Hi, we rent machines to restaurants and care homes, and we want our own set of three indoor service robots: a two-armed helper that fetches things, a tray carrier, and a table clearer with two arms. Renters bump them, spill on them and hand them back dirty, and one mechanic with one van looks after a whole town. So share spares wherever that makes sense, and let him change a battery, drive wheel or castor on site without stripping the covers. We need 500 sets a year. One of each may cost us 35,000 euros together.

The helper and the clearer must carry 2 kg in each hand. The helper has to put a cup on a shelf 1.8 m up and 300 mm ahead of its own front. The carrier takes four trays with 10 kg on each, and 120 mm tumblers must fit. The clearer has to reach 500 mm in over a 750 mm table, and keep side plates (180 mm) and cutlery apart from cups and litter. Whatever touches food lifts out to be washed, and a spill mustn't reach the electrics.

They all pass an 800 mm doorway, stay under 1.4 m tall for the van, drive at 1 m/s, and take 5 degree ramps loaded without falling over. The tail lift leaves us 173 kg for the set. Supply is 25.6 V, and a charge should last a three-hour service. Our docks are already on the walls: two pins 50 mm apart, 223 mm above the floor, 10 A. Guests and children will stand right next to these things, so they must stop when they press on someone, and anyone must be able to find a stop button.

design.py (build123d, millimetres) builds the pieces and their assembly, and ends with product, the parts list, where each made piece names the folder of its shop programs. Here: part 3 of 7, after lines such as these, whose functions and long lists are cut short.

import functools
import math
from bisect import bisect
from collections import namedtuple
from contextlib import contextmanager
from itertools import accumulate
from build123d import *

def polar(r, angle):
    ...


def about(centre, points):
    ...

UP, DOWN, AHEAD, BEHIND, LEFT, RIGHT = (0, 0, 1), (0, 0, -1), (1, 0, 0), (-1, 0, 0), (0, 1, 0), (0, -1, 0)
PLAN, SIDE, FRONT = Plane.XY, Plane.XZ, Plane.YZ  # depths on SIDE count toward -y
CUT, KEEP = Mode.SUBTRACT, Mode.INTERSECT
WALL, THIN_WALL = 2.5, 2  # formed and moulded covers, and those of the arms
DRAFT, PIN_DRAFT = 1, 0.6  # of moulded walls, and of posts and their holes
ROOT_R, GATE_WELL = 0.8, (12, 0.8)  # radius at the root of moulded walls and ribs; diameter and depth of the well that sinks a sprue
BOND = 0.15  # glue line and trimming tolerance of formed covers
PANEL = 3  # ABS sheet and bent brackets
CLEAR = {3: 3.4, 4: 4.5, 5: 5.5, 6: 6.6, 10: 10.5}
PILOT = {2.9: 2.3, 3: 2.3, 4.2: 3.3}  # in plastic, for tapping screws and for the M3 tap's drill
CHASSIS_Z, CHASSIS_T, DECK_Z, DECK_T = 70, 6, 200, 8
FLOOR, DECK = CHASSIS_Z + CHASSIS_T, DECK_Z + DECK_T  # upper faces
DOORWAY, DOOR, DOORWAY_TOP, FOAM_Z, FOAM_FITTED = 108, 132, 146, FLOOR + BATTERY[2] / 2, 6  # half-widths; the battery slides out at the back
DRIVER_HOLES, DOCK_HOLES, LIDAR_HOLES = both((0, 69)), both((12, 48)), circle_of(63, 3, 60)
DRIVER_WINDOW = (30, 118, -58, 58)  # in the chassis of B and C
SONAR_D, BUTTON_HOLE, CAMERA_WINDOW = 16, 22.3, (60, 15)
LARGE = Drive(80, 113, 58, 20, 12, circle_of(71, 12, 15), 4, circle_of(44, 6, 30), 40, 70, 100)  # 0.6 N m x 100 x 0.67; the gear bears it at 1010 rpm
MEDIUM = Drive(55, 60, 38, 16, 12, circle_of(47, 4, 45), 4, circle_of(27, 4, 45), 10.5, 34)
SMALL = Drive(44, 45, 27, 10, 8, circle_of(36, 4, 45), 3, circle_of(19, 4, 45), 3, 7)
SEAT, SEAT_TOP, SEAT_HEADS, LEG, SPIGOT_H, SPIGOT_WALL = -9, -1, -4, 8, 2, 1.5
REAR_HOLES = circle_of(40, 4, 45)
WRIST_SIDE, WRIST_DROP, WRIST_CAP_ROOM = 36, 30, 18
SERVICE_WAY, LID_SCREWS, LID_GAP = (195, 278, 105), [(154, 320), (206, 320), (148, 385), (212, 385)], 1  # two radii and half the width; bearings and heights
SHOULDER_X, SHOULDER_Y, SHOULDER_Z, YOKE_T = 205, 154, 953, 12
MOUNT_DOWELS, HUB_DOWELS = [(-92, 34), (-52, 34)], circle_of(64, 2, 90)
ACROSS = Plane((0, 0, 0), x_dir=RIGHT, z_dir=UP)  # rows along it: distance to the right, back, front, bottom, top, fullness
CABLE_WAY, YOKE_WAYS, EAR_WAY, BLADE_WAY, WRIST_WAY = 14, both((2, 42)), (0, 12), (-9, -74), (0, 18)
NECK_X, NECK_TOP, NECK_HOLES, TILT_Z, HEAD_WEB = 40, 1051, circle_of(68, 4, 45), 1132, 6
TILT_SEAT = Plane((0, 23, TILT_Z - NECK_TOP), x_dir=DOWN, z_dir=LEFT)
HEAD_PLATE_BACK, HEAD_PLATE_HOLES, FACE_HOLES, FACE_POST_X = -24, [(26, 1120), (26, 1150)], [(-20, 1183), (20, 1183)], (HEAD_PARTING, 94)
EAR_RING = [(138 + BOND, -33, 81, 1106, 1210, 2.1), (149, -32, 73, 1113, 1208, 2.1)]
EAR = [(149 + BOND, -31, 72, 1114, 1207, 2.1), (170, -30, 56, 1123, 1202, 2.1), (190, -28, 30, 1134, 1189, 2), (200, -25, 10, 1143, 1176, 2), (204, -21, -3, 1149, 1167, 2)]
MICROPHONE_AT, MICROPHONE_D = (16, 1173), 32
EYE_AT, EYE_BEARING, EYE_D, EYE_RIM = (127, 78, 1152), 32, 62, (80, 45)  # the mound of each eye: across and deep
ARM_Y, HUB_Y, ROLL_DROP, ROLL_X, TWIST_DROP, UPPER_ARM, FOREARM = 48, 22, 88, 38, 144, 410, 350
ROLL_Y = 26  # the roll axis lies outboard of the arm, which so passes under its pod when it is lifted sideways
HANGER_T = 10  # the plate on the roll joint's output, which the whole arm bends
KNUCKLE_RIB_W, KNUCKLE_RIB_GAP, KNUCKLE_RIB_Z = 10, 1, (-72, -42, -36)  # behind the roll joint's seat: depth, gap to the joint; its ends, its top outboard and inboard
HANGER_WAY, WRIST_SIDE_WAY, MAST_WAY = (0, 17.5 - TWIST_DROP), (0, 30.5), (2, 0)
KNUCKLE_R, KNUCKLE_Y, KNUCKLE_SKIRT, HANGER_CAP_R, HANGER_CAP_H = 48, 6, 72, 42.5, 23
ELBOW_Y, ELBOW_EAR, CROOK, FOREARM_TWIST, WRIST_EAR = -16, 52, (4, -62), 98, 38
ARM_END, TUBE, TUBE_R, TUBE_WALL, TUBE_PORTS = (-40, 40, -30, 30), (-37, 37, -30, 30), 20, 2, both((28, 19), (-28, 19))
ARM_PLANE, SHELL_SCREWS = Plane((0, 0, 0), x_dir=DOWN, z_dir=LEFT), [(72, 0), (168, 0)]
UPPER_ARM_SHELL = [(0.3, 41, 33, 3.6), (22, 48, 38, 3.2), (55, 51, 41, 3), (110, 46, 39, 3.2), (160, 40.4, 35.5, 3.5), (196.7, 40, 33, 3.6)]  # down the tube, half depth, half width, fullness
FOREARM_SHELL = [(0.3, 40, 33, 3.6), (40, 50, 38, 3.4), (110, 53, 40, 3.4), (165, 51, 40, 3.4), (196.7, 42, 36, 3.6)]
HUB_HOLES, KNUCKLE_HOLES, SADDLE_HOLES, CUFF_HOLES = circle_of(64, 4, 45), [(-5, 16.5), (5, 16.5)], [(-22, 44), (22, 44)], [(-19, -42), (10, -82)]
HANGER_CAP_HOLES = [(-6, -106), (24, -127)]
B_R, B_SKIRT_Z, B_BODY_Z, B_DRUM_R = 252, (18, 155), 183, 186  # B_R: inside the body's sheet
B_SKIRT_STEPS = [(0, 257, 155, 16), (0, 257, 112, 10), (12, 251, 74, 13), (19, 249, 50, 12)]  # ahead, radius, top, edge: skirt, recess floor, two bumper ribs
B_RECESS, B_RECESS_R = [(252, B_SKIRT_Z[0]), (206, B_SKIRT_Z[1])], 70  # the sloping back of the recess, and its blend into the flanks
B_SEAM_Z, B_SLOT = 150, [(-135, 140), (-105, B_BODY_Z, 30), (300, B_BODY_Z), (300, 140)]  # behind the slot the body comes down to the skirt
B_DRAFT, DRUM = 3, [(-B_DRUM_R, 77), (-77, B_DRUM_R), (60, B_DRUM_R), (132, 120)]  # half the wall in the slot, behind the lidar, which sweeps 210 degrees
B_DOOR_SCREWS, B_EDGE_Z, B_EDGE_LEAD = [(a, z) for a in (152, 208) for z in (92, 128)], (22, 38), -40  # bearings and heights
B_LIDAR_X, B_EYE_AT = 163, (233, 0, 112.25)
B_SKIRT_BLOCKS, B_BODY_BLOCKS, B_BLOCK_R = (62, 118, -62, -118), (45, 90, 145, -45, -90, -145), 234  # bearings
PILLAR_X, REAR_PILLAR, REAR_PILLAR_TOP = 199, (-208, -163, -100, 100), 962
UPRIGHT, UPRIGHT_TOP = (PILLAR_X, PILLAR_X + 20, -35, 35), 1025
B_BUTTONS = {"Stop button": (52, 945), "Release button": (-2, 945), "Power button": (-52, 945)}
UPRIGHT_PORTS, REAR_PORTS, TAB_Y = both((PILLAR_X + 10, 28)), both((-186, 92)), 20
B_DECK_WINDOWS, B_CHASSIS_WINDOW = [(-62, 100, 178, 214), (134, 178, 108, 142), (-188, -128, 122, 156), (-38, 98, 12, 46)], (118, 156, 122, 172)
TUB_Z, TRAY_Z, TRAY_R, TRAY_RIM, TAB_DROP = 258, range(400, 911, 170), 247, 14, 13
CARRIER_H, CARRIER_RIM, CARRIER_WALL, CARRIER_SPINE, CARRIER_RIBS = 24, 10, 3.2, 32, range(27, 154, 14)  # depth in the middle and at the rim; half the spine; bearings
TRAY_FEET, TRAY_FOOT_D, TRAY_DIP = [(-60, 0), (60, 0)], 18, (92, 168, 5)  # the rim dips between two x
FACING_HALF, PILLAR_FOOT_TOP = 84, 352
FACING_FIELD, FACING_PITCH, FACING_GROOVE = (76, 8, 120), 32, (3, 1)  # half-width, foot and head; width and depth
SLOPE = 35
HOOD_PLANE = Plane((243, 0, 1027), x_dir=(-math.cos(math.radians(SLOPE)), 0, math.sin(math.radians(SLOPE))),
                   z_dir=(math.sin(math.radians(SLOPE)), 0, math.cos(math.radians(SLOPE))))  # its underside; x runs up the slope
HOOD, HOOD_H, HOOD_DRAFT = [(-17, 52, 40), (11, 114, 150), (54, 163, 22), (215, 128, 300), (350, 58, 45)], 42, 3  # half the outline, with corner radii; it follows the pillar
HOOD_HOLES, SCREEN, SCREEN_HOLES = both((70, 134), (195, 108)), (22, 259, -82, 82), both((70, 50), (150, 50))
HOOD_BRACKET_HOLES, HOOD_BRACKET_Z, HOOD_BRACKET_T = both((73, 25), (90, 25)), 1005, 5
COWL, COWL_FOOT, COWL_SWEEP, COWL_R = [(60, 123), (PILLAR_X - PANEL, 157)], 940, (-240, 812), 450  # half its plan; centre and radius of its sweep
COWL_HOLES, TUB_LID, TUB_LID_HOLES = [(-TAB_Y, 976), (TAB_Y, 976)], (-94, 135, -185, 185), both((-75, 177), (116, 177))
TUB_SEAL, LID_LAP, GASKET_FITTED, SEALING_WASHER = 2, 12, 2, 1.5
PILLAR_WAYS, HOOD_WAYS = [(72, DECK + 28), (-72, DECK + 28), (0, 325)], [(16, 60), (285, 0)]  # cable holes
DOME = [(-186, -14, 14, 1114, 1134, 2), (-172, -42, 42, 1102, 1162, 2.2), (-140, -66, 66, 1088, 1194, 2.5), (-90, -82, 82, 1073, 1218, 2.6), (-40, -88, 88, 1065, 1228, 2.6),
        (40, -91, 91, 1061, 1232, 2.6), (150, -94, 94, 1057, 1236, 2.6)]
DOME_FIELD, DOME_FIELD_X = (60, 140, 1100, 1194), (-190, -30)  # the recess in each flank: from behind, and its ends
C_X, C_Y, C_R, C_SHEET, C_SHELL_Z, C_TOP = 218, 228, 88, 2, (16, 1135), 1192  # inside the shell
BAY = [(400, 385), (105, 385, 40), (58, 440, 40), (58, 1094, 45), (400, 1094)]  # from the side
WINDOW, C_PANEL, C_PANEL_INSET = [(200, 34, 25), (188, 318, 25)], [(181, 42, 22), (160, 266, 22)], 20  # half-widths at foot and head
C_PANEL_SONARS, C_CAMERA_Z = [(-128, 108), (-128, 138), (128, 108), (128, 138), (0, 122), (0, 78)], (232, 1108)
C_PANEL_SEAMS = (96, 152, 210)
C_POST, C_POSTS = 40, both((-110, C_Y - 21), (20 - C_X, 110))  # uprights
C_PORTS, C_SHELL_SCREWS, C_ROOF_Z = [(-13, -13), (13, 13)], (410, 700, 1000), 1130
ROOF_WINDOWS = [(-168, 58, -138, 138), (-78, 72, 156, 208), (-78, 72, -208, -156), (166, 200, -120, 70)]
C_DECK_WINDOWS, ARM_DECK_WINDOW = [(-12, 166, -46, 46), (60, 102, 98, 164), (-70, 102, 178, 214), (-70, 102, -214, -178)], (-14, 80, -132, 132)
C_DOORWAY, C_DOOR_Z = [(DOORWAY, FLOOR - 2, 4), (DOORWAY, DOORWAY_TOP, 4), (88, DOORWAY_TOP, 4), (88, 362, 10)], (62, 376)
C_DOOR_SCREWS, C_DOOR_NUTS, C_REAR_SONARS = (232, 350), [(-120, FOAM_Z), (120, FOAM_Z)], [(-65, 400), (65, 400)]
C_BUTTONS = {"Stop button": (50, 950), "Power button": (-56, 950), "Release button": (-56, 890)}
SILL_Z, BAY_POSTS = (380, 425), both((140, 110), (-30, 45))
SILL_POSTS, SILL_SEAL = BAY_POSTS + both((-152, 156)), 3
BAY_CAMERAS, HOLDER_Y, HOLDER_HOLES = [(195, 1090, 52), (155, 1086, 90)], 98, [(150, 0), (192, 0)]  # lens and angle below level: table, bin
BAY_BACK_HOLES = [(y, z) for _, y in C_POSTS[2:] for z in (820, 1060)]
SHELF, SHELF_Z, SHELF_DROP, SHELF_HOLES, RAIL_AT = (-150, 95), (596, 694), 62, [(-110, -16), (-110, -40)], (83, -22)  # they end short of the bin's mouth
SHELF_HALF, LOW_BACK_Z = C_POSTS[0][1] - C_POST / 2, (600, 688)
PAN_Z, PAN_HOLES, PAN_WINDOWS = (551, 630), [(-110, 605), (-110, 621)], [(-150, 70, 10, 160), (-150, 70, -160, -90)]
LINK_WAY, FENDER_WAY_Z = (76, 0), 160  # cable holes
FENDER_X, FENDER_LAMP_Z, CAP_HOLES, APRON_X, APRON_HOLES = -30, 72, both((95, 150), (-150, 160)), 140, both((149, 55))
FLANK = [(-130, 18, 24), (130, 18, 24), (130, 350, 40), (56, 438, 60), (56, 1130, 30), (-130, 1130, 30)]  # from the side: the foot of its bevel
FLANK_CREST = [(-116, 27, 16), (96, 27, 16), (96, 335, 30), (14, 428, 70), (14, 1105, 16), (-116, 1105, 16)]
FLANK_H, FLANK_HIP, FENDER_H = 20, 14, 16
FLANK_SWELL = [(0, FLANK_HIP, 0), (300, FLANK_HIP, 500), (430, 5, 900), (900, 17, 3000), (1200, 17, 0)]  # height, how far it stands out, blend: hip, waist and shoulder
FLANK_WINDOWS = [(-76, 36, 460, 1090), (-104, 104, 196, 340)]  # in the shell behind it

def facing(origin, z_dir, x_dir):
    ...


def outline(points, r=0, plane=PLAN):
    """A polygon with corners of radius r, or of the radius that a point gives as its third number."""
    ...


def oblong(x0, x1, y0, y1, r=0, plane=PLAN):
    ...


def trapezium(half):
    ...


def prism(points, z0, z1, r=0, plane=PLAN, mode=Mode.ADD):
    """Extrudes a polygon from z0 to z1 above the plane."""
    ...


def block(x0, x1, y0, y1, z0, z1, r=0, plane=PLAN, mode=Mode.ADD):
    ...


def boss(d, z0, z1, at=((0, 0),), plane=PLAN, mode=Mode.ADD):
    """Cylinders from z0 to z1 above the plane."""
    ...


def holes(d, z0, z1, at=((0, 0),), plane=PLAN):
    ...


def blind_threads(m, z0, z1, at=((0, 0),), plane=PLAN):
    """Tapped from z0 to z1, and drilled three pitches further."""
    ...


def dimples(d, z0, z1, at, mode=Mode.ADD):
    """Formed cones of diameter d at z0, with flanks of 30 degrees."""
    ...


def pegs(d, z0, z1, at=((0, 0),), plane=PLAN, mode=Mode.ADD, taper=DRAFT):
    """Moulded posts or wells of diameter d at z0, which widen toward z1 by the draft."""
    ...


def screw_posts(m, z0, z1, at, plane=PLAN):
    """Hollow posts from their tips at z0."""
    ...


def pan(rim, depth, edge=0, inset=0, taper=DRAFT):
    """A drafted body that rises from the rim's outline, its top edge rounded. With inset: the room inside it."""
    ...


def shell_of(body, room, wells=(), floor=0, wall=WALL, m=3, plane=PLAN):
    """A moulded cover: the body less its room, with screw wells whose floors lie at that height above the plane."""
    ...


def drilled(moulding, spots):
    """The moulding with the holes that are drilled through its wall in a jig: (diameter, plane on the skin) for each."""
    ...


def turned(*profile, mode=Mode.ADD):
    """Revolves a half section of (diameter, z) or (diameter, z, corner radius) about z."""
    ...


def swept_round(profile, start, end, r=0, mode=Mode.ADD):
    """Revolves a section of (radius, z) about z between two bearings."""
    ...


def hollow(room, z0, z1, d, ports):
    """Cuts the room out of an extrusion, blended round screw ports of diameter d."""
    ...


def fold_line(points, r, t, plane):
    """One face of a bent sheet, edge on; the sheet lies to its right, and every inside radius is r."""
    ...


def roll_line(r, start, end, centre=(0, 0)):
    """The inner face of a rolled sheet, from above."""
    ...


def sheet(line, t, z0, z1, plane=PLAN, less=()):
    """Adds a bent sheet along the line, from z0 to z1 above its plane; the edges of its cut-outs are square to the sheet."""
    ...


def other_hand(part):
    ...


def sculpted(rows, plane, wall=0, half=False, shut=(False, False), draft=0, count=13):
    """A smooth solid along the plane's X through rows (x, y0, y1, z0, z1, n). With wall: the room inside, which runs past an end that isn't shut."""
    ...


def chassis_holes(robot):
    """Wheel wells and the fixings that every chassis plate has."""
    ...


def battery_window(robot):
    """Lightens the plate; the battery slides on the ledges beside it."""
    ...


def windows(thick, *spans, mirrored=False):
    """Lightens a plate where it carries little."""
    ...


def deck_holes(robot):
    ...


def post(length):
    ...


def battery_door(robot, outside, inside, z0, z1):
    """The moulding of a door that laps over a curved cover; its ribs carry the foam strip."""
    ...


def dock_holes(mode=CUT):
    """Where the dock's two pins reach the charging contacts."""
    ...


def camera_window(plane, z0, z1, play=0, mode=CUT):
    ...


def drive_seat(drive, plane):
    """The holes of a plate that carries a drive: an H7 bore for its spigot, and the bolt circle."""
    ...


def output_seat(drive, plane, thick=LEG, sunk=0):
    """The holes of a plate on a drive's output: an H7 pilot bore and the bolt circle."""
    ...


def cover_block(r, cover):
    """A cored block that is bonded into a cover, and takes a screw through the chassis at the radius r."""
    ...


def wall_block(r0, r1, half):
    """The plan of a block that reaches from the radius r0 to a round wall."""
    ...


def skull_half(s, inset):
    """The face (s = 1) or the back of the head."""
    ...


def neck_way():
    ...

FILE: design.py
@functools.cache
def face_moulding():
    with BuildPart() as room:
        add(skull_half(1, WALL))
        add(screw_posts(3, FACE_POST_X[1], 140, FACE_HOLES, FRONT), mode=CUT)
    with BuildPart() as p:
        add(shell_of(skull_half(1, 0), room.part))
        holes(36, 100, 150, [(s * EYE_AT[1], EYE_AT[2]) for s in (1, -1)], FRONT)
        neck_way()
    return p.part


def make_head_shell():
    with BuildPart() as p:
        add(face_moulding())
        blind_threads(3, FACE_POST_X[1], FACE_POST_X[1] + 8, FACE_HOLES, FRONT)
    return p.part


def make_head_back():
    wells = (FACE_HOLES, FACE_POST_X[0]), (HEAD_PLATE_HOLES, HEAD_PLATE_BACK)
    with BuildPart() as room:
        add(skull_half(-1, WALL))
        for spots, floor in wells:
            pegs(10.5, floor, -60, spots, FRONT, CUT)
    with BuildPart() as p:
        add(shell_of(skull_half(-1, 0), room.part))
        for spots, floor in wells:
            pegs(6.5, floor - WALL, -60, spots, FRONT, CUT)
            holes(CLEAR[3], floor - WALL, floor, spots, FRONT)
        neck_way()
    return p.part


def make_head_plate():
    """The head hangs by it on the tilt actuator."""
    seat = Plane(Pos(NECK_X, 0, NECK_TOP) * TILT_SEAT.location)
    with BuildPart() as p:
        block(HEAD_PLATE_BACK, NECK_X + 18, TILT_Z - 20, TILT_Z + 26, -seat.origin.Y - HEAD_WEB, -seat.origin.Y, 3, SIDE)
        holes(SMALL.pilot + 0.3, 0, HEAD_WEB, plane=seat)
        holes(CLEAR[3], 0, HEAD_WEB, SMALL.output, seat)
        blind_threads(3, HEAD_PLATE_BACK, HEAD_PLATE_BACK + 8, HEAD_PLATE_HOLES, FRONT)
    return p.part


def make_eye_camera():
    with BuildPart() as p:
        turned((0, -22), (33.7, -22), (33.7, 0), (EYE_D, 0), (EYE_D, 3), (EYE_D - 18, 10, 20), (24, 12), (22, 11), (0, 11))
    return p.part


def make_ear_ring_right():
    return shell_of(sculpted(EAR_RING, ACROSS), sculpted(EAR_RING, ACROSS, PANEL))


def make_ear_ring_left():
    return other_hand(make_ear_ring_right())


@functools.cache
def microphone_seat(s):
    x, z = MICROPHONE_AT
    spot, normal = min(sculpted(EAR, ACROSS).find_intersection_points(Axis((x, 0, z), RIGHT)), key=lambda hit: hit[0].Y)
    return facing((x, -s * spot.Y, z), (normal.X, -s * normal.Y, normal.Z), (s * normal.Y, normal.X, 0))


@functools.cache
def ear_moulding():
    tip, x, z = EAR[-1][0], sum(EAR[-1][1:3]) / 2, sum(EAR[-1][3:5]) / 2
    with BuildPart() as p:
        add(shell_of(sculpted(EAR, ACROSS), sculpted(EAR, ACROSS, WALL, shut=(False, True))))
        holes(8.2, tip - 15, tip, [(x, z)], SIDE)
    return p.part


def make_ear_right():
    return drilled(ear_moulding(), [(MICROPHONE_D, microphone_seat(-1))])


def make_ear_left():
    return other_hand(make_ear_right())


def make_microphone():
    with BuildPart() as p:
        turned((0, -8), (MICROPHONE_D - 0.2, -8), (MICROPHONE_D - 0.2, 0), (28, 1.5), (0, 1.5))
        with BuildSketch(PLAN.offset(1.5)), GridLocations(7, 1, 3, 1):  # grille
            SlotOverall(19, 3.5, 90)
        extrude(amount=-1.5, mode=CUT)
    return p.part


def make_aerial():
    with BuildPart() as p:
        boss(3, 10, 115, [(0, 7)])
    return p.part


def make_aerial_base():
    with BuildPart() as p:
        boss(8, 0, 8, plane=SIDE)
        block(-8, 8, -12, 10, -14, 0, 5, SIDE)
    return p.part


# ---- Robot A: arms


def roll_seat(s=1):
    """Its cable groove looks up and inboard."""
    return facing((ROLL_X, s * ROLL_Y, -ROLL_DROP), AHEAD, (0, *polar(1, 90 + 30 * s)))

def make_shoulder_hub():
    length = SHOULDER_Y - ARM_Y - HUB_Y
    with BuildPart() as p:
        turned((LARGE.pilot + 1, 0), (75, 0), (76, 0.5), (76, length - 0.5), (75, length), (55, length), (54, length - 0.5), (54, LEG), (LARGE.pilot, LEG), (LARGE.pilot, 0.5))
        holes(CLEAR[4], 0, LEG, LARGE.output)
        blind_threads(5, length, length - 12, HUB_HOLES)
        holes(4, length - 9, length, HUB_DOWELS)
        holes(3.7, length - 11, length, HUB_DOWELS)
    return p.part


def make_shoulder_knuckle_left():
    """A rib arches over the roll joint, and takes the arm's moment from its seat into the hub's plate."""
    front, back, r, (ends, outer, inner) = ROLL_X + SEAT_TOP, ROLL_X + SEAT, LARGE.d / 2, KNUCKLE_RIB_Z
    outboard = [(ROLL_Y + r, outer, 29), (HUB_Y, outer, 8.5)]  # the upper edge of seat and rib alike
    with BuildPart() as p:
        prism([(-37, r + 1 - ROLL_DROP), (front, r + 1 - ROLL_DROP), (front, 37, 30), (-37, 37, 30)], -HUB_Y, 10 - HUB_Y, plane=SIDE)
        prism([(HUB_Y, 6.8), (HUB_Y - 10, 6.8), (HUB_Y - 10, -2, 8.5), (ROLL_Y - r, -2, 16), (ROLL_Y - r, -ROLL_DROP - r, r - 1), (ROLL_Y + r, -ROLL_DROP - r, r - 1),
               *outboard], back, front, plane=FRONT)
        prism([(HUB_Y, 0), (HUB_Y - 10, 0), (HUB_Y - 10, inner, 8.5), (ROLL_Y - r, inner, 8), (ROLL_Y - r, ends), (ROLL_Y + r, ends), *outboard],
              back - KNUCKLE_RIB_W, back, plane=FRONT)
        holes(LARGE.d + 2 * KNUCKLE_RIB_GAP, SEAT - KNUCKLE_RIB_W, SEAT, plane=roll_seat())
        drive_seat(LARGE, roll_seat())
        holes(CLEAR[5], -HUB_Y, 10 - HUB_Y, HUB_HOLES, SIDE)
        holes(4, -HUB_Y, 10 - HUB_Y, HUB_DOWELS, SIDE)
        holes(20, -HUB_Y, 10 - HUB_Y, plane=SIDE)
        blind_threads(3, 37, 30, KNUCKLE_HOLES)
    return p.part


def make_shoulder_knuckle_right():
    return other_hand(make_shoulder_knuckle_left())


def knuckle_body(inset):
    r, lean = KNUCKLE_R - inset, 2 * math.tan(math.radians(DRAFT))
    with BuildPart() as p:
        turned((0, -KNUCKLE_SKIRT), (2 * r + lean * KNUCKLE_SKIRT, -KNUCKLE_SKIRT), (2 * r - lean * r, r, r - 3), (0, r))
    return Pos(0, KNUCKLE_Y) * Rot(0, 0, -90) * p.part


def make_knuckle_hood_left():
    """A round head that drops over the hub, and saddles the roll joint."""
    with BuildPart() as p:
        add(shell_of(knuckle_body(0), knuckle_body(THIN_WALL), KNUCKLE_HOLES, 37))
        prism([(-42, -80), (42, -80), (38.5, 39.5, 36), (-38.5, 39.5, 36)], -70, -HUB_Y - 1, plane=SIDE, mode=CUT)
        block(-60, 60, HUB_Y + 8, 70, -80, 60, mode=CUT)  # blunts the edge round the hub
        holes(2 * HANGER_CAP_R + 5, -120, 30, plane=roll_seat())
    return p.part


def make_knuckle_hood_right():
    return other_hand(make_knuckle_hood_left())


def make_arm_hanger():
    with BuildPart() as p:
        prism([(-29, -TWIST_DROP), (29, -TWIST_DROP), (ROLL_Y + 29, -ROLL_DROP - 12, 25), (ROLL_Y + 29, 29 - ROLL_DROP, 28), (ROLL_Y - 22, 29 - ROLL_DROP, 28),
               (-29, 14 - TWIST_DROP, 10)], ROLL_X, ROLL_X + HANGER_T, plane=FRONT)
        prism([(ROLL_X, -29), (ROLL_X, 29), (-39, 29, TUBE_R), (-39, -29, TUBE_R)], -TWIST_DROP, 10 - TWIST_DROP)
        output_seat(LARGE, roll_seat(), HANGER_T, HANGER_T - LEG)
        output_seat(MEDIUM, PLAN.offset(-TWIST_DROP), 10, 4)
        holes(3, ROLL_X, ROLL_X + HANGER_T, HANGER_CAP_HOLES, FRONT)
        holes(CABLE_WAY, ROLL_X, ROLL_X + HANGER_T, [HANGER_WAY], FRONT)
    return p.part


def make_arm_hanger_right():
    return other_hand(make_arm_hanger())


def hanger_cap_outline():
    """A round about the roll axis, drawn out to the top of the arm."""
    axis, feet = Vector(ROLL_Y, -ROLL_DROP), (Vector(-33, 18 - TWIST_DROP), Vector(37, -TWIST_DROP))
    touch = [axis + (foot - axis).normalized().rotate(Axis.Z, s * math.degrees(math.acos(HANGER_CAP_R / (foot - axis).length))) * HANGER_CAP_R for foot, s in zip(feet, (-1, 1))]
    with BuildSketch() as sketch:
        with BuildLine():
            Polyline(touch[0], feet[0], (feet[0].X, -TWIST_DROP), feet[1], touch[1])
            ThreePointArc(touch[1], axis + (0, HANGER_CAP_R), touch[0])
        make_face()
        fillet(vertices().sort_by(Axis.Y)[:3], 13)
    return sketch.sketch


def make_hanger_cap():
    """Covers the hanger, its cable and the roll joint's bolts."""
    rim, face = FRONT.offset(ROLL_X), ROLL_X + HANGER_T
    with BuildPart() as p:
        add(shell_of(*[rim * pan(hanger_cap_outline(), HANGER_CAP_H, 12, inset) for inset in (0, THIN_WALL)], HANGER_CAP_HOLES, face, plane=FRONT))
        add(rim * pan(oblong(-29.8, 31, -TWIST_DROP - 5, 10 - TWIST_DROP), HANGER_T + 0.3, taper=3), mode=CUT)  # the hanger's foot
    return p.part


def make_hanger_cap_right():
    return other_hand(make_hanger_cap())


def make_twist_plate():
    with BuildPart() as p:
        block(*ARM_END, SEAT, SEAT_TOP, TUBE_R)
        drive_seat(MEDIUM, PLAN)
        holes(CLEAR[4], SEAT, SEAT_TOP, TUBE_PORTS)
        holes(7.5, SEAT + 4, SEAT_TOP, TUBE_PORTS)
    return p.part


def arm_tube(length):
    """The extruded arm section with its four screw ports."""
    with BuildPart() as p:
        block(*TUBE, -length, 0, TUBE_R)
        hollow(oblong(*[v - math.copysign(TUBE_WALL, v) for v in TUBE], TUBE_R - TUBE_WALL), -length, 0, 9.5, TUBE_PORTS)
        holes(3.3, -length, 0, TUBE_PORTS)
        holes(4, -14, 0, TUBE_PORTS)
        holes(4, -length, 14 - length, TUBE_PORTS)
        holes(PILOT[2.9], *TUBE[2:], SHELL_SCREWS, ARM_PLANE)
    return p.part


def make_upper_arm_tube():
    return arm_tube(UPPER_ARM - TWIST_DROP + SEAT - ELBOW_EAR - LEG)


def make_forearm_tube():
    return arm_tube(FOREARM - FOREARM_TWIST + SEAT - WRIST_EAR - LEG)


def arm_shell(sizes):
    """One of the two like halves that close round an arm's tube."""
    rows = [(down, -deep, deep, -wide, wide, n) for down, deep, wide, n in sizes]
    body, room = (sculpted(rows, ARM_PLANE.offset(BOND), inset, half=True, draft=DRAFT) for inset in (0, THIN_WALL))
    return shell_of(body, room, SHELL_SCREWS, TUBE[3], plane=ARM_PLANE)


def make_upper_arm_shell():
    return arm_shell(UPPER_ARM_SHELL)


def make_forearm_shell():
    return arm_shell(FOREARM_SHELL)


def elbow_seat():
    return facing((0, ELBOW_Y, 0), RIGHT, UP)


def make_elbow_ear():
    with BuildPart() as p:
        block(*ARM_END, ELBOW_EAR, ELBOW_EAR + LEG, TUBE_R)
        prism([(-40, ELBOW_EAR), (-40, -40, 39), (40, -40, 39), (40, ELBOW_EAR)], SEAT - ELBOW_Y, SEAT_TOP - ELBOW_Y, plane=SIDE)
        drive_seat(LARGE, elbow_seat())
        holes(CLEAR[4], ELBOW_EAR, ELBOW_EAR + LEG, TUBE_PORTS)
        holes(CABLE_WAY, ELBOW_EAR, ELBOW_EAR + LEG, [EAR_WAY])
        holes(CLEAR[3], SEAT - ELBOW_Y, SEAT_TOP - ELBOW_Y, SADDLE_HOLES, SIDE)
        holes(6, SEAT_HEADS - ELBOW_Y, SEAT_TOP - ELBOW_Y, SADDLE_HOLES, SIDE)
    return p.part


def make_elbow_saddle():
    back = ELBOW_Y - SEAT
    with BuildPart() as p:
        block(*ARM_END, 12, ELBOW_EAR - 0.3, TUBE_R)
        block(*[v - math.copysign(1.8, v) for v in ARM_END], 0, ELBOW_EAR, TUBE_R - 1.8, mode=CUT)
        boss(7, -back, -29, SADDLE_HOLES, SIDE)
        block(-50, 50, -50, back, 0, ELBOW_EAR, mode=CUT)
        holes(LARGE.d + 0.6, -40, 40, plane=SIDE)
        holes(PILOT[2.9], -back, -back - 11, SADDLE_HOLES, SIDE)
    return p.part


def crook(inset):
    """The notch that takes the upper arm when the elbow closes."""
    x, z = CROOK[0] - 1.5 * inset, CROOK[1]
    return outline([(x + 50, z - 50), (x + 50, z + 50), (x, z, 8.5 + inset)], plane=SIDE)


def make_elbow_blade_left():
    with BuildPart() as p:
        prism([(-28, -FOREARM_TWIST), (28, -FOREARM_TWIST), (28, 28, 27), (-28, 28, 27)], -ELBOW_Y, LEG - ELBOW_Y, plane=SIDE)
        prism([(-28, ELBOW_Y), (28, ELBOW_Y), (28, 20, 18), (-28, 20, 18)], -FOREARM_TWIST, LEG - FOREARM_TWIST)
        output_seat(LARGE, elbow_seat())
        output_seat(MEDIUM, PLAN.offset(-FOREARM_TWIST))
        holes(3, -ELBOW_Y, LEG - ELBOW_Y, CUFF_HOLES, SIDE)
        holes(CABLE_WAY, -ELBOW_Y, LEG - ELBOW_Y, [BLADE_WAY], SIDE)
        extrude(crook(0), 40, both=True, mode=CUT)
    return p.part


def make_elbow_blade_right():
    return other_hand(make_elbow_blade_left())


def cuff_body(inset):
    """The forearm's root, cut back on the inside so that the elbow can close."""
    w, back = ARM_END[1] - inset, 1.5 * inset - sum(CROOK)
    with BuildPart() as p:
        prism([(-w, 0.5 - FOREARM_TWIST - inset), (w, 0.5 - FOREARM_TWIST - inset), (w, w, w - 1), (-w, w, w - 1)], inset - ARM_END[3], 33 - inset, plane=SIDE)
        fillet([e for f in p.faces().filter_by(Axis.Y) for e in f.edges() if e.center().Z > 1 - FOREARM_TWIST], 14 - inset)
        if inset:
            prism([(50, -50 - back), (50, 50), (-50, 50), (-50, -45), (45 - back, -45)], -40, -ELBOW_Y - 1, plane=SIDE, mode=CUT)
        else:
            prism([(50, -50 - back), (50, 50), (-50, 50), (-50, -42), (42 - back, -42)], -40, -ELBOW_Y + 0.3, plane=SIDE, mode=CUT)
        extrude(crook(inset), 40, both=True, mode=CUT)
    return p.part


def make_forearm_cuff_left():
    with BuildPart() as p:
        add(cuff_body(0))
        add(cuff_body(2), mode=CUT)
        block(-28.4, 28.4, ELBOW_Y - LEG, ELBOW_Y + 0.4, -FOREARM_TWIST, 0, mode=CUT)  # the blade slides in here
        boss(9, LEG - ELBOW_Y, 32, CUFF_HOLES, SIDE)
        holes(CLEAR[3], LEG - ELBOW_Y, 34, CUFF_HOLES, SIDE)
        holes(6.2, LEG - ELBOW_Y + 4, 34, CUFF_HOLES, SIDE)
        holes(8, LEG, 20, LARGE.output, elbow_seat())  # for the key
    return p.part


def make_forearm_cuff_right():
    return other_hand(make_forearm_cuff_left())


def wrist_seat():
    return facing((0, WRIST_SIDE, 0), RIGHT, UP)


def make_wrist_ear():
    outer = WRIST_SIDE - SEAT
    with BuildPart() as p:
        prism([(-40, -30, TUBE_R), (40, -30, TUBE_R), (40, outer), (-40, outer)], WRIST_EAR, WRIST_EAR + LEG)
        prism([(-40, WRIST_EAR), (-29, 20, 20), (-29, -29, 28), (29, -29, 28), (29, 20, 20), (40, WRIST_EAR)], -outer, LEG - outer, plane=SIDE)
        drive_seat(MEDIUM, wrist_seat())
        holes(CLEAR[4], WRIST_EAR, WRIST_EAR + LEG, TUBE_PORTS)
        holes(7.5, WRIST_EAR, WRIST_EAR + 4, TUBE_PORTS)
        holes(CABLE_WAY, WRIST_EAR, WRIST_EAR + LEG, [WRIST_WAY])
        holes(CABLE_WAY, -outer, LEG - outer, [WRIST_SIDE_WAY], SIDE)  # the cable goes on to the actuator's back
    return p.part


def make_wrist_cap():
    """Stands off the actuator's back, where the cores plug in and lie in a loose coil before they enter its bore."""
    rim = facing((0, 0, SEAT - 3.5), DOWN, LEFT)
    back = MEDIUM.length + rim.origin.Z
    with BuildSketch() as round_:
        Circle(37.5)
    return shell_of(*[rim * pan(round_.sketch, back + WRIST_CAP_ROOM + THIN_WALL, 8, inset) for inset in (0, THIN_WALL)], REAR_HOLES[::2], back, plane=rim)


# ---- Robot B


def make_b_chassis():
    with BuildPart() as p:
        boss(490, 0, CHASSIS_T)
        chassis_holes("B")
        battery_window("B")
        windows(CHASSIS_T, DRIVER_WINDOW)
        windows(CHASSIS_T, B_CHASSIS_WINDOW, mirrored=True)
        holes(3, 0, CHASSIS_T, about((B_LIDAR_X, 0), LIDAR_HOLES))
        holes(CLEAR[4], 0, CHASSIS_T, [polar(B_BLOCK_R, a) for a in B_SKIRT_BLOCKS])
    return p.part


def make_b_deck():
    with BuildPart() as p:
        boss(2 * B_R - 2, 0, DECK_T)
        deck_holes("B")
        windows(DECK_T, *B_DECK_WINDOWS, mirrored=True)
        holes(CLEAR[6], 0, DECK_T, UPRIGHT_PORTS + REAR_PORTS)
        holes(4, 0, DECK_T, [polar(B_BLOCK_R, a) for a in B_BODY_BLOCKS])
        holes(3, 0, DECK_T, TUB_LID_HOLES)
    return p.part


def b_skirt_radius(step, z):
    return B_SKIRT_STEPS[step][1] - math.tan(math.radians(B_DRAFT)) * (z - B_SKIRT_Z[0])


def on_b_skirt(bearing, z, step=0):
    """The plane that touches that step of the skirt."""
    lean = facing((b_skirt_radius(step, z), 0, z), (1, 0, math.tan(math.radians(B_DRAFT))), LEFT)
    return Plane(Pos(B_SKIRT_STEPS[step][0], 0, 0) * Rot(0, 0, bearing) * lean.location)


def b_skirt_step(step, inset):
    low, top, edge = B_SKIRT_Z[0], B_SKIRT_STEPS[step][2] - inset, B_SKIRT_STEPS[step][3] - inset
    with BuildPart() as p:
        turned((0, low), (2 * (b_skirt_radius(step, low) - inset), low), (2 * (b_skirt_radius(step, top) - inset), top, edge), (0, top))
    return p.part


@functools.cache
def b_skirt_body(inset):
    (x0, low), (x1, top) = B_RECESS
    with BuildPart() as p:
        turned((0, low), *[(-2 * (b_skirt_radius(0, z) - inset), z) for z in (low, top - inset)], (0, top - inset))
        prism([(x0 - 1.15 * inset, low), (x1 - 1.15 * inset, top), (300, top), (300, low)], -300, 300, plane=SIDE, mode=CUT)
        fillet(p.faces().sort_by(Axis.X)[-1].edges().filter_by(GeomType.LINE, reverse=True), B_RECESS_R - inset)
        fillet(p.faces().sort_by(Axis.Z)[-1].edges(), B_SKIRT_STEPS[0][3] - inset)
        for k, (ahead, *_) in enumerate(B_SKIRT_STEPS[1:], 1):
            add(Pos(ahead, 0, 0) * b_skirt_step(k, inset).rotate(Axis.Z, 180))
    return p.part


def drum_corners():
    return [(x, -y) for x, y in DRUM] + DRUM[::-1]


def b_skirt_opening():
    with BuildSketch() as sketch:
        add(outline(drum_corners(), 60))
        offset(amount=-1)
        with Locations((B_LIDAR_X - 29, 0)):
            SlotOverall(116, 58)
    return sketch.sketch


def b_doorway():
    return oblong(-275, -206, -DOORWAY, DOORWAY, 10)


def b_skirt_holes():
    """Diameter and place of each drilled hole: the door's nuts, and the leads of camera and safety edge."""
    return [(8, on_b_skirt(*at)) for at in B_DOOR_SCREWS] + [(8, Plane(B_EYE_AT)), (8, on_b_skirt(B_EDGE_LEAD, sum(B_EDGE_Z) / 2, -1))]


def make_b_skirt():
    with BuildPart() as p:
        add(b_skirt_body(0))
        add(b_skirt_body(WALL), mode=CUT)
        extrude(b_skirt_opening(), 200, dir=UP, mode=CUT)
        extrude(Pos(0, 0, FLOOR - 2) * b_doorway(), 100, mode=CUT)
        for d, plane in b_skirt_holes():
            holes(d, -8, 4, plane=plane)
    return p.part


def b_door_moulding():
    return battery_door("B", b_skirt_step(0, -LID_GAP - WALL), b_skirt_step(0, -LID_GAP), 62, B_SEAM_Z - 1)


def b_door_holes():
    return [(CLEAR[4], on_b_skirt(*at).offset(LID_GAP + WALL)) for at in B_DOOR_SCREWS]


def make_b_battery_door():
    return drilled(b_door_moulding(), b_door_holes())


def make_b_safety_edge():
    """The face of the lower bumper rib."""
    (r0, z0), (r1, z1) = [(b_skirt_radius(-1, z) + BOND, z) for z in B_EDGE_Z]
    with BuildPart() as p:
        swept_round([(r0, z0), (r0 + 8, z0, 5), (r1 + 8, z1, 5), (r1, z1)], -60, 60)
    return p.part


def make_b_skirt_block():
    return cover_block(B_BLOCK_R, functools.partial(b_skirt_step, 0))


def camera_pod_moulding():
    return shell_of(*[pan(oblong(-11, 14, -26, 26, 11), 46, 9, inset, 2) for inset in (0, THIN_WALL)])


def camera_pod_holes():
    return [(24.2, facing((14, 0, 23), AHEAD, LEFT))]


def make_camera_pod():
    return drilled(camera_pod_moulding(), camera_pod_holes())


def make_floor_camera():
    with BuildPart() as p:
        turned((0, -6), (24, -6), (24, 16, 2), (0, 16))
    return p.part


def drum_line():
    return fold_line([(-B_DRUM_R, -0.05), *drum_corners(), (-B_DRUM_R, 0.05)], 60, PANEL, PLAN)


def make_lidar_drum():
    with BuildPart() as p:
        sheet(drum_line(), PANEL, B_SKIRT_Z[1] + BOND, DECK_Z - 1)
    return p.part


def b_body_line():
    return roll_line(B_R, -179.95, 179.95)


def make_b_body():
    """The tub's rim and the front pillar: one sheet, bent hot over a form and welded at the back."""
    with BuildPart() as p:
        bay = prism([(-300, 322), (-205, 322, 60), (-140, 274, 60), (PILLAR_X, 274, 42), (PILLAR_X, 1200), (-300, 1200)], -300, 300, plane=SIDE, mode=Mode.PRIVATE)
        slant = block(-100, 200, -300, 300, -0.5, 200, plane=HOOD_PLANE, mode=Mode.PRIVATE)
        slot = prism(B_SLOT, -300, 300, plane=SIDE, mode=Mode.PRIVATE)
        sheet(b_body_line(), PANEL, B_SEAM_Z, 1100, less=[bay, slot, Pos(0, 0, -2) * slant, dock_holes(Mode.PRIVATE)])
    return p.part


def make_b_body_block():
    """Cored from above; it is bonded into the body, and the tub's floor lies on its rim."""
    rim = facing((0, 0, TUB_Z), DOWN, AHEAD)
    with BuildPart() as p:
        add(shell_of(*[rim * pan(wall_block(B_BLOCK_R - 8, B_R, 11), TUB_Z - DECK, WALL + 1, inset, 0.6) for inset in (0, WALL)]))
        holes(CLEAR[4], DECK, TUB_Z, [(B_BLOCK_R, 0)])
    return p.part


def make_pillar_strip():
    """Bonds the pillar's skin to its panel, and so closes them to a tube."""
    corner, half = math.degrees(math.acos(PILLAR_X / B_R)), (UPRIGHT_TOP - TUB_Z) / 2
    skin = [polar(B_R, corner - 1.5 * k) for k in range(4)]
    with BuildPart() as p:
        prism(skin + [(PILLAR_X, skin[-1][1])], -half, half)
    return p.part


def pillar_way(play):
    return oblong(REAR_PILLAR[0] - play, REAR_PILLAR[1] + play, REAR_PILLAR[2] - play, REAR_PILLAR[3] + play, 14 + play)


def tub_outline(inset):
    with BuildSketch() as sketch:
        Circle(B_R - inset)
        add(oblong(-300, PILLAR_X - PANEL - inset, -300, 300), mode=KEEP)
    return sketch.sketch


def tub_opening(lap):
    return oblong(*[v + math.copysign(lap, v) for v in TUB_LID], 20 + lap)


def make_tub_floor():
    with BuildPart() as p:
        extrude(tub_outline(TUB_SEAL) - pillar_way(TUB_SEAL) - tub_opening(0), PANEL)
    return p.part


def make_tub_seal():
    with BuildPart() as p:
        extrude(tub_outline(0) - tub_outline(TUB_SEAL), PANEL)
    return p.part


def make_pillar_seal():
    with BuildPart() as p:
        extrude(pillar_way(TUB_SEAL) - pillar_way(0), PANEL)
    return p.part


def make_lid_gasket():
    """The lid squeezes it by a third."""
    with BuildPart() as p:
        extrude(tub_opening(LID_LAP - 1) - tub_opening(LID_LAP - 7), 1.5 * GASKET_FITTED)
    return p.part


def make_tub_lid():
    """Opens on the computer, the fuses and the plugs."""
    with BuildPart() as p:
        extrude(tub_opening(LID_LAP), PANEL)
        holes(CLEAR[3], 0, PANEL, TUB_LID_HOLES)
    return p.part


def tab_holes():
    return [(y, z - TAB_DROP) for y in (-TAB_Y, TAB_Y) for z in TRAY_Z]


def make_front_upright():
    with BuildPart() as p:
        block(*UPRIGHT, DECK, UPRIGHT_TOP, 2)
        block(UPRIGHT[0] + 3, UPRIGHT[1] - 3, -15, 15, DECK, UPRIGHT_TOP, 3, mode=CUT)
        holes(5, DECK, UPRIGHT_TOP, UPRIGHT_PORTS)
        holes(6, DECK, DECK + 20, UPRIGHT_PORTS)
        holes(5, *UPRIGHT[:2], tab_holes() + [(y, HOOD_BRACKET_Z) for y in (-TAB_Y, TAB_Y)], FRONT)
        holes(4, *UPRIGHT[:2], COWL_HOLES, FRONT)
    return p.part


def make_rear_pillar():
    x0, x1, y0, y1 = REAR_PILLAR
    with BuildPart() as p:
        block(*REAR_PILLAR, DECK, REAR_PILLAR_TOP, 14)
        room = [(x0 + 2.5, y1 - 2.5, 11.5), (x1 - 2.5, y1 - 2.5, 11.5), (x1 - 2.5, 34, 3), (x1 - 7, 28, 3)]  # thicker where the trays screw on
        hollow(outline([(x, -y, r) for x, y, r in room] + room[::-1]), DECK, REAR_PILLAR_TOP, 13, REAR_PORTS)
        holes(5, DECK, REAR_PILLAR_TOP, REAR_PORTS)
        holes(6, DECK, DECK + 20, REAR_PORTS)
        holes(6, REAR_PILLAR_TOP - 20, REAR_PILLAR_TOP, REAR_PORTS)
        holes(5, x1 - 8, x1, tab_holes(), FRONT)
        holes(BUTTON_HOLE, x0, x0 + 3, B_BUTTONS.values(), FRONT)
        holes(CABLE_WAY, x1 - 8, x1, PILLAR_WAYS, FRONT)
    return p.part


def make_pillar_cap():
    body, inside = (pan(oblong(*REAR_PILLAR, 14), 8, 5, inset) for inset in (0, WALL))
    with BuildPart() as room:
        add(inside)
        pegs(14, 0, 8, REAR_PORTS, mode=CUT)
    with BuildPart() as p:
        add(shell_of(body, room.part))
        holes(CLEAR[6], 0, 8, REAR_PORTS)
        pegs(10.6, 3.5, 8, REAR_PORTS, mode=CUT)
    return p.part


def make_pillar_foot():
    face, low = REAR_PILLAR[1], TUB_Z + PANEL
    skins = []
    for inset in (0, WALL):
        with BuildPart() as skin:
            prism([(face, low), (face + 55 - 1.35 * inset, low), (face + 20 - inset, 300 - 0.4 * inset, 20 + inset), (face + 20 - inset, PILLAR_FOOT_TOP - inset - 0.5, 12 - inset),
                   (face, PILLAR_FOOT_TOP - inset)], -90, 90, plane=SIDE)
            prism([(face, inset - 86), (face + 60, inset - 85), (face + 60, 85 - inset), (face, 86 - inset)], low, PILLAR_FOOT_TOP, mode=KEEP)
        skins.append(skin.part)
    with BuildPart() as p:
        add(shell_of(*skins))
        camera_window(facing((face + 20 - WALL, 0, 325), AHEAD, LEFT), 0, 5)
    return p.part


def facing_lines():
    """The diamond pattern's grooves, from end to end."""
    half, low, high = FACING_FIELD
    starts = [k * FACING_PITCH - (low + high) / 2 for k in range(-3, 4)]
    return [[(s * (x + y), y) for y in (max(low, -half - x), min(high, half - x))] for s in (1, -1) for x in starts]


def make_low_facing():
    """Carries the dark facing on under the lowest tray."""
    with BuildPart() as p:
        block(-FACING_HALF, FACING_HALF, PILLAR_FOOT_TOP + 1, TRAY_Z[0] - CARRIER_H - 1, 0, PANEL, 3)
    return p.part


def make_pillar_facing():
    with BuildPart() as p:
        block(-FACING_HALF, FACING_HALF, 0, 128, 0, PANEL, 3)
        with BuildSketch(PLAN.offset(PANEL)):
            for start, end in facing_lines():
                SlotCenterPoint((Vector(start) + Vector(end)) / 2, end, FACING_GROOVE[0])
        extrude(amount=-FACING_GROOVE[1], mode=CUT)
    return p.part


def make_pillar_panel():
    with BuildPart() as p:
        block(-153, 153, TUB_Z, 1055, PILLAR_X - PANEL, PILLAR_X, plane=FRONT)
        block(-37, 37, 985, 1070, 0, 300, 2, FRONT, CUT)
        holes(CLEAR[5], 0, 300, tab_holes(), FRONT)
        holes(CLEAR[4], 0, 300, COWL_HOLES, FRONT)
    return p.part


def carrier_outline(inset):
    with BuildSketch() as sketch:
        Circle(TRAY_R - inset)
        add(oblong(REAR_PILLAR[1] + inset, PILLAR_X - PANEL - inset, -300, 300), mode=KEEP)
        fillet(vertices(), 30 - inset)
    return sketch.sketch


def is_corner(vertex, edges):
    """Whether the two edges at that vertex meet at an angle."""
    a, b = (e.tangent_at(end) for e in edges for end in (0, 1) if (e.position_at(end) - vertex.center()).length < 0.001)
    return a.cross(b).length > 0.1


@functools.cache
def carrier_moulding():
    """Drawn upside down: a deck with a rim, a spine from pillar to pillar that hides the screws, and radial ribs that deepen toward it."""
    with BuildSketch() as cells:
        add(carrier_outline(CARRIER_WALL - 0.2))
        for s in (1, -1):
            add(oblong(-260, 260, s * CARRIER_SPINE - 1.15, s * CARRIER_SPINE + 1.15), mode=CUT)
            for bearing in CARRIER_RIBS:
                add(Rot(0, 0, s * bearing) * oblong(CARRIER_SPINE / math.sin(math.radians(bearing)), 260, -0.8, 0.8), mode=CUT)
        fillet([v for v in vertices() if is_corner(v, cells.edges())], ROOT_R + 0.4)
    with BuildPart() as p:
        turned((0, 0), (2 * TRAY_R + 2, 0), (2 * TRAY_R + 2, CARRIER_RIM), (2 * PILLAR_X, CARRIER_H), (0, CARRIER_H))
        add(pan(carrier_outline(0), CARRIER_H + 1, taper=0.6), mode=KEEP)
        add([facing((0, 0, CARRIER_H + 1), DOWN, AHEAD) * pan(cell, CARRIER_H + 1 - WALL, ROOT_R, taper=0.6) for cell in cells.faces()], mode=CUT)
        holes(TRAY_FOOT_D + 1, 0, WALL, TRAY_FEET)
        dimples(GATE_WELL[0], 0, GATE_WELL[1], [(0, 0)], CUT)
    return p.part


def carrier_holes():
    """For the screws into both pillars; the sprue is drilled out, which leaves a drain."""
    tabs = [(CLEAR[5], facing((x, y, TAB_DROP), way, UP)) for x, way in ((REAR_PILLAR[1], BEHIND), (PILLAR_X - PANEL, AHEAD)) for y in (-TAB_Y, TAB_Y)]
    return tabs + [(CLEAR[5], facing((0, 0, 0), DOWN, AHEAD))]


def make_tray_carrier():
    return drilled(carrier_moulding(), carrier_holes())


@functools.cache
def tray_body(inset):
    with BuildPart() as p:
        with BuildSketch(PLAN.offset(TRAY_RIM)):
            Circle(TRAY_R - inset)
            add(oblong(REAR_PILLAR[1] + PANEL + 1 + inset, PILLAR_X - PANEL - 1 - inset, -300, 300), mode=KEEP)
            fillet(vertices(), 30 - inset)
        extrude(amount=inset - TRAY_RIM, taper=6)
        fillet(p.faces().sort_by(Axis.Z)[0].edges(), 5.5 - inset)
        dimples(TRAY_FOOT_D - inset, inset, inset - WALL, TRAY_FEET)
    return p.part


def tray_dips():
    return oblong(*TRAY_DIP[:2], 150, 260) + oblong(*TRAY_DIP[:2], -260, -150)


def make_tray():
    """A closed dish: its feet stand in the carrier, and it lifts off to be washed."""
    with BuildPart() as p:
        add(tray_body(0))
        add(tray_body(WALL), mode=CUT)
        extrude(Pos(0, 0, TRAY_RIM) * tray_dips(), TRAY_DIP[2], dir=DOWN, mode=CUT)
    return p.part


def hood_outline(inset, z=0):
    with BuildSketch(PLAN.offset(z)) as sketch:
        add(outline(HOOD[::-1] + [(x, -y, r) for x, y, r in HOOD]))
        if inset:
            offset(amount=-inset)
    return sketch.sketch


def hood_camera_seat(lean=HOOD_DRAFT):
    back, up = polar(1, lean)
    return facing((HOOD[0][0] + WALL + 15 * math.tan(math.radians(HOOD_DRAFT)), 0, 15), (-back, 0, up), LEFT)


def hood_window():
    with BuildPart() as p:
        camera_window(hood_camera_seat(0), -2, 60, mode=Mode.ADD)
    return p.part


@functools.cache
def hood_moulding():
    with BuildPart() as room:
        add(pan(hood_outline(0), HOOD_H, 16, WALL, HOOD_DRAFT))
        add(screw_posts(4.2, PANEL, HOOD_H, HOOD_HOLES), mode=CUT)
    with BuildPart() as p:
        add(shell_of(pan(hood_outline(0), HOOD_H, 16, 0, HOOD_DRAFT), room.part))
        block(SCREEN[0] - 0.4, SCREEN[1] + 0.4, SCREEN[2] - 0.4, SCREEN[3] + 0.4, 10, HOOD_H, 10.4, mode=CUT)
    return p.part


def make_hood():
    return shell_of(hood_moulding(), hood_window())


def make_hood_floor():
    with BuildPart() as p:
        extrude(hood_outline(WALL + 0.5), PANEL, dir=UP)
        holes(CLEAR[4], 0, PANEL, HOOD_HOLES + SCREEN_HOLES)
        holes(CLEAR[5], 0, PANEL, HOOD_BRACKET_HOLES)
        holes(CABLE_WAY, 0, PANEL, HOOD_WAYS)
    return p.part


def hood_bracket_line():
    knee = HOOD_PLANE.from_local_coords(((HOOD_PLANE.origin.X - PILLAR_X) / math.cos(math.radians(SLOPE)), 0, 0))
    tip = HOOD_PLANE.from_local_coords((100, 0, 0))
    return fold_line([(tip.X, tip.Z), (knee.X, knee.Z), (PILLAR_X, HOOD_BRACKET_Z - 15)], HOOD_BRACKET_T, HOOD_BRACKET_T, SIDE)


def make_hood_bracket():
    with BuildPart() as p:
        sheet(hood_bracket_line(), HOOD_BRACKET_T, -36, 36, SIDE)
        holes(CLEAR[5], 150, 250, [(y, HOOD_BRACKET_Z) for y in (-TAB_Y, TAB_Y)], FRONT)
        holes(CLEAR[5], -HOOD_BRACKET_T, 0, HOOD_BRACKET_HOLES, HOOD_PLANE)
    return p.part


def make_screen():
    with BuildPart() as p:
        block(*SCREEN, HOOD_H - 16, HOOD_H + 1, 10)
        boss(12, PANEL, HOOD_H - 16, SCREEN_HOLES)
        holes(4, PANEL, PANEL + 10, SCREEN_HOLES)
    return p.part

@functools.cache
def cowl_body(inset):
    (x0, y0), (x1, y1) = COWL
    spread = (y1 - y0) / (x1 - x0)
    half = [(x, y0 + spread * (x - x0) - inset) for x in (x0 - 20, x1 + 30)]
    with BuildPart() as p:
        prism(half + [(x, -y) for x, y in half[::-1]], COWL_FOOT - 20, 1250)
        holes(2 * (COWL_R + inset), -200, 200, [COWL_SWEEP], SIDE)
        fillet(p.faces().filter_by(GeomType.CYLINDER).edges().filter_by(GeomType.LINE, reverse=True), 8 - inset)
        prism([(x0 + inset, COWL_FOOT + 10 + inset), (x1, COWL_FOOT + inset), (x1, 1250), (x0 + inset, 1250)], -200, 200, plane=SIDE, mode=KEEP)
    return p.part


def under_hood():
    block(-100, 500, -200, 200, -BOND, 300, plane=HOOD_PLANE, mode=CUT)


def make_hood_cowl():
    """Flares from the pillar's edges and back into the hood."""
    with BuildPart() as p:
        add(shell_of(cowl_body(0), cowl_body(WALL), COWL_HOLES, 0, PANEL, 4, facing((COWL[1][0], 0, 0), BEHIND, RIGHT)))
        under_hood()
    return p.part


def ceiling_camera_seat():
    return Plane((-85, 0, 1219))


def dome_body(inset):
    (y0, y1, z0, z1), (x0, x1) = DOME_FIELD, DOME_FIELD_X
    with BuildPart() as p:
        add(sculpted(DOME, PLAN, inset, count=25))
        block(-200, DOME[0][0] + inset, -50, 50, z0 - 20, z1, mode=CUT)
        for span in ((y0, y1), (-y1, -y0)):
            add(FRONT.offset(x0) * pan(oblong(*span, z0, z1, 22), x1 - x0, 10, -inset, 3), mode=CUT)
    return p.part


@functools.cache
def dome_moulding():
    with BuildPart() as p:
        add(shell_of(dome_body(0), dome_body(WALL)))
        under_hood()
        add(cowl_body(-BOND), mode=CUT)
    return p.part


def make_camera_dome():
    return drilled(dome_moulding(), [(24.2, ceiling_camera_seat())])


# ---- Robot C


def c_plan(inset, z=0):
    return oblong(inset - C_X, C_X - inset, inset - C_Y, C_Y - inset, C_R - inset, PLAN.offset(z))


def c_plate(thick):
    """A plate that fills the shell, and leaves room for the front panel."""
    extrude(c_plan(0.5), thick, dir=UP)
    block(118, 300, -300, 300, 0, thick, mode=CUT)
    extrude(c_plan(C_PANEL_INSET + 20), thick, dir=UP)


def make_c_chassis():
    with BuildPart() as p:
        c_plate(CHASSIS_T)
        chassis_holes("C")
        battery_window("C")
        windows(CHASSIS_T, DRIVER_WINDOW)
    return p.part


def c_port_holes():
    return [spot for post in C_POSTS for spot in about(post, C_PORTS)]


def make_c_deck():
    with BuildPart() as p:
        c_plate(DECK_T)
        deck_holes("C")
        windows(DECK_T, *C_DECK_WINDOWS)  # they pass the air from the wheel driver
        holes(CLEAR[6], 0, DECK_T, c_port_holes() + SILL_POSTS)
    return p.part


def c_upright(lying=1):
    """A 40 x 40 profile with two screw ports and two thick walls for threads; with -1 these face forward and back."""
    half, room = C_POST / 2, [(-16.5, -1.5), (-4, -14), (16.5, -14)]
    block(-half, half, -half, half, DECK, C_ROOF_Z, 3)
    prism([(s * x, s * y)[::lying] for s in (1, -1) for x, y in room], DECK, C_ROOF_Z, 2, mode=CUT)
    holes(5, DECK, C_ROOF_Z, C_PORTS)
    holes(6, DECK, DECK + 20, C_PORTS)
    holes(6, C_ROOF_Z - 20, C_ROOF_Z, C_PORTS)


def make_side_upright():
    with BuildPart() as p:
        c_upright()
        holes(6, -C_POST, C_POST, [(0, z) for _, z in PAN_HOLES + about((0, SHELF_Z[1]), SHELF_HOLES)], SIDE)
    return p.part


def make_rear_upright():
    with BuildPart() as p:
        c_upright(-1)
        holes(4, -C_POST, 0, [(0, z) for z in C_DOOR_SCREWS + C_SHELL_SCREWS], FRONT)
        holes(4, 0, C_POST, [(0, z) for _, z in BAY_BACK_HOLES[:2]] + [(0, sum(LOW_BACK_Z) / 2)], FRONT)
        holes(6, 0, C_POST, [(0, SHELF_Z[1] + DECK_T + 22)], FRONT)
    return p.part


def make_c_roof():
    thick = C_SHELL_Z[1] - C_ROOF_Z
    with BuildPart() as p:
        extrude(c_plan(0.5), thick, dir=UP)
        holes(CLEAR[6], 0, thick, c_port_holes())
        holes(CLEAR[4], 0, thick, CAP_HOLES)
        holes(CLEAR[4], 0, thick, APRON_HOLES)
        holes(CLEAR[4], 0, thick, about((0, HOLDER_Y), HOLDER_HOLES))
        windows(thick, *ROOF_WINDOWS)
    return p.part


def on_rear_uprights(heights):
    return [(y, z) for _, y in C_POSTS[2:] for z in heights]


def c_shell_line():
    return fold_line([(C_X, 0.05), (C_X, C_Y), (-C_X, C_Y), (-C_X, -C_Y), (C_X, -C_Y), (C_X, -0.05)], C_R, C_SHEET, PLAN)


def c_button_seat(button):
    return facing((-C_X - C_SHEET, *C_BUTTONS[button]), BEHIND, LEFT)


def make_c_shell():
    with BuildPart() as p:
        bay = prism(BAY, -300, 300, plane=SIDE, mode=Mode.PRIVATE)
        window = prism(trapezium(WINDOW), 100, 300, plane=FRONT, mode=Mode.PRIVATE)
        sheet(c_shell_line(), C_SHEET, *C_SHELL_Z, less=[bay, window])
        for span in FLANK_WINDOWS:
            block(*span, -300, 300, 15, SIDE, CUT)
        camera_window(facing((C_X, 0, C_CAMERA_Z[1]), AHEAD, LEFT), -1, 5)
        holes(CLEAR[4], -300, -200, on_rear_uprights(C_DOOR_SCREWS + C_SHELL_SCREWS), FRONT)
        for button in C_BUTTONS:
            holes(BUTTON_HOLE, -5, 1, plane=c_button_seat(button))
        holes(CABLE_WAY, -300, 300, [(FENDER_X, FENDER_WAY_Z)], SIDE)  # lamp leads
        prism(trapezium(C_DOORWAY), -300, -200, plane=FRONT, mode=CUT)
        holes(6, -300, -200, C_DOOR_NUTS, FRONT)
        holes(SONAR_D, -300, -200, C_REAR_SONARS, FRONT)
    return p.part


def make_rivet_nut():
    with BuildPart() as p:
        turned((4, -10), (6, -10), (6, -C_SHEET - 1.5), (8.5, -C_SHEET - 1.5), (8.5, -C_SHEET), (6, -C_SHEET), (6, 0), (4.4, 0), (4.4, -4), (4, -4))
    return p.part


def make_c_door():
    """Opens on the battery, the computer, the fuses and the plugs."""
    with BuildPart() as p:
        block(-DOOR, DOOR, *C_DOOR_Z, -C_X - 2 * C_SHEET, -C_X - C_SHEET, 12, FRONT)
        holes(CLEAR[4], -300, -200, on_rear_uprights(C_DOOR_SCREWS) + C_DOOR_NUTS, FRONT)
        dock_holes()
        for z in range(250, 295, 12):  # air slots behind the computer
            for y in (-75, 15):
                block(y, y + 60, z, z + 5, -300, -200, 2, FRONT, CUT)
    return p.part


def reveal_body(inset):
    """The base's front with the recess in it, that far behind its skin."""
    floor, (_, top, _) = C_PANEL_INSET - WALL + inset, C_PANEL[1]
    with BuildPart() as recess:
        add(facing((C_X + 1, 0, 0), BEHIND, RIGHT) * pan(outline(trapezium(WINDOW)), 90, 0, -inset, 5))
        extrude(c_plan(floor), top, dir=UP, mode=CUT)
        loft([c_plan(floor, top), c_plan(4 + inset, WINDOW[1][1] + 4)], mode=CUT)
        if not inset:
            floor = recess.faces().filter_by(lambda face: face.bounding_box().max.X < C_X)
            fillet([e for e in floor.edges() if e in (recess.faces() - floor).edges()], 1.5)
    with BuildPart() as p:
        extrude(c_plan(inset), 400, dir=UP)
        add(recess.part, mode=CUT)
        if inset:
            fillet(p.edges(Select.NEW), 1.2)
    return p.part


def make_panel_frame():
    """The sloping reveal round the front panel: its outer flange lies behind the shell, its inner one on the panel."""
    with BuildPart() as p:
        add(shell_of(reveal_body(0), reveal_body(WALL)))
        block(-WINDOW[0][0] - 9, WINDOW[0][0] + 9, WINDOW[0][1] - 10, WINDOW[1][1] + 10, 120, 300, 20, FRONT, KEEP)
        prism(trapezium(C_PANEL), 100, 300, plane=FRONT, mode=CUT)
    return p.part


@functools.cache
def flank_body(s, inset):
    """The sculpted skin of the left or right side, lying on its back: bevelled toward the bay, and drawn in at the waist."""
    with BuildPart() as p:
        for rim, z in ((FLANK, 0), (FLANK_CREST, FLANK_H)):
            with BuildSketch(PLAN.offset(z - 0.85 * inset)):
                add(outline([(-s * x, y, r) for x, y, r in rim]))
                if inset:
                    offset(amount=-0.7 * inset)
        loft()
        prism([(0, -WALL), *[(y, z - inset, r) for y, z, r in FLANK_SWELL], (FLANK_SWELL[-1][0], -WALL)], -200, 200, plane=FRONT, mode=KEEP)
        fillet([e for e in p.edges(Select.NEW) if e.bounding_box().min.Z > 1], 8 - inset)
    return p.part


def flank_skin(s):
    with BuildPart() as p:
        add(shell_of(flank_body(s, 0), flank_body(s, WALL)))
        holes(CABLE_WAY, 0, FLANK_H, [(-s * FENDER_X, FENDER_WAY_Z)])  # the lamp's lead
    return p.part


def make_flank_left():
    return flank_skin(1)


def make_flank_right():
    return flank_skin(-1)


def c_panel_line():
    inset = C_PANEL_INSET + C_SHEET
    return fold_line([(124, inset - C_Y), (C_X - inset, inset - C_Y), (C_X - inset, C_Y - inset), (124, C_Y - inset)], C_R - inset, C_SHEET, PLAN)


def make_front_panel():
    with BuildPart() as p:
        seams = [block(-136, 136, z - 1, z + 1, 150, 300, plane=FRONT, mode=Mode.PRIVATE) for z in C_PANEL_SEAMS]
        sheet(c_panel_line(), C_SHEET, C_PANEL[0][1] - 12, C_PANEL[1][1] + 20, less=seams)
        holes(SONAR_D, 150, 300, C_PANEL_SONARS, FRONT)
        camera_window(facing((150, 0, C_CAMERA_Z[0]), AHEAD, LEFT), 0, 100)
    return p.part


def make_fender():
    arch = outline(trapezium([(82, 26, 18), (82, 188, 81)]))
    with BuildPart() as p:
        add(shell_of(*[pan(arch, FENDER_H, 12, inset, 3) for inset in (0, WALL)]))
        camera_window(Plane((0, FENDER_LAMP_Z, 0)), 10, 20)
    return p.part


def make_fender_lamp():
    with BuildPart() as p:
        block(-36, 36, -11, 11, -6, 0, 3)
        camera_window(PLAN, 0, 6, 0.3, Mode.ADD)
    return p.part


def make_bay_post():
    return post(SILL_Z[1] - WALL - DECK)


@functools.cache
def sill_dome(inset):
    with BuildPart() as p:
        extrude(c_plan(1 + 1.16 * inset, SILL_Z[0]), SILL_Z[1] - SILL_Z[0] - inset, dir=UP, taper=30)
        fillet(p.faces().sort_by(Axis.Z)[-1].edges(), 8 - inset)
    return p.part
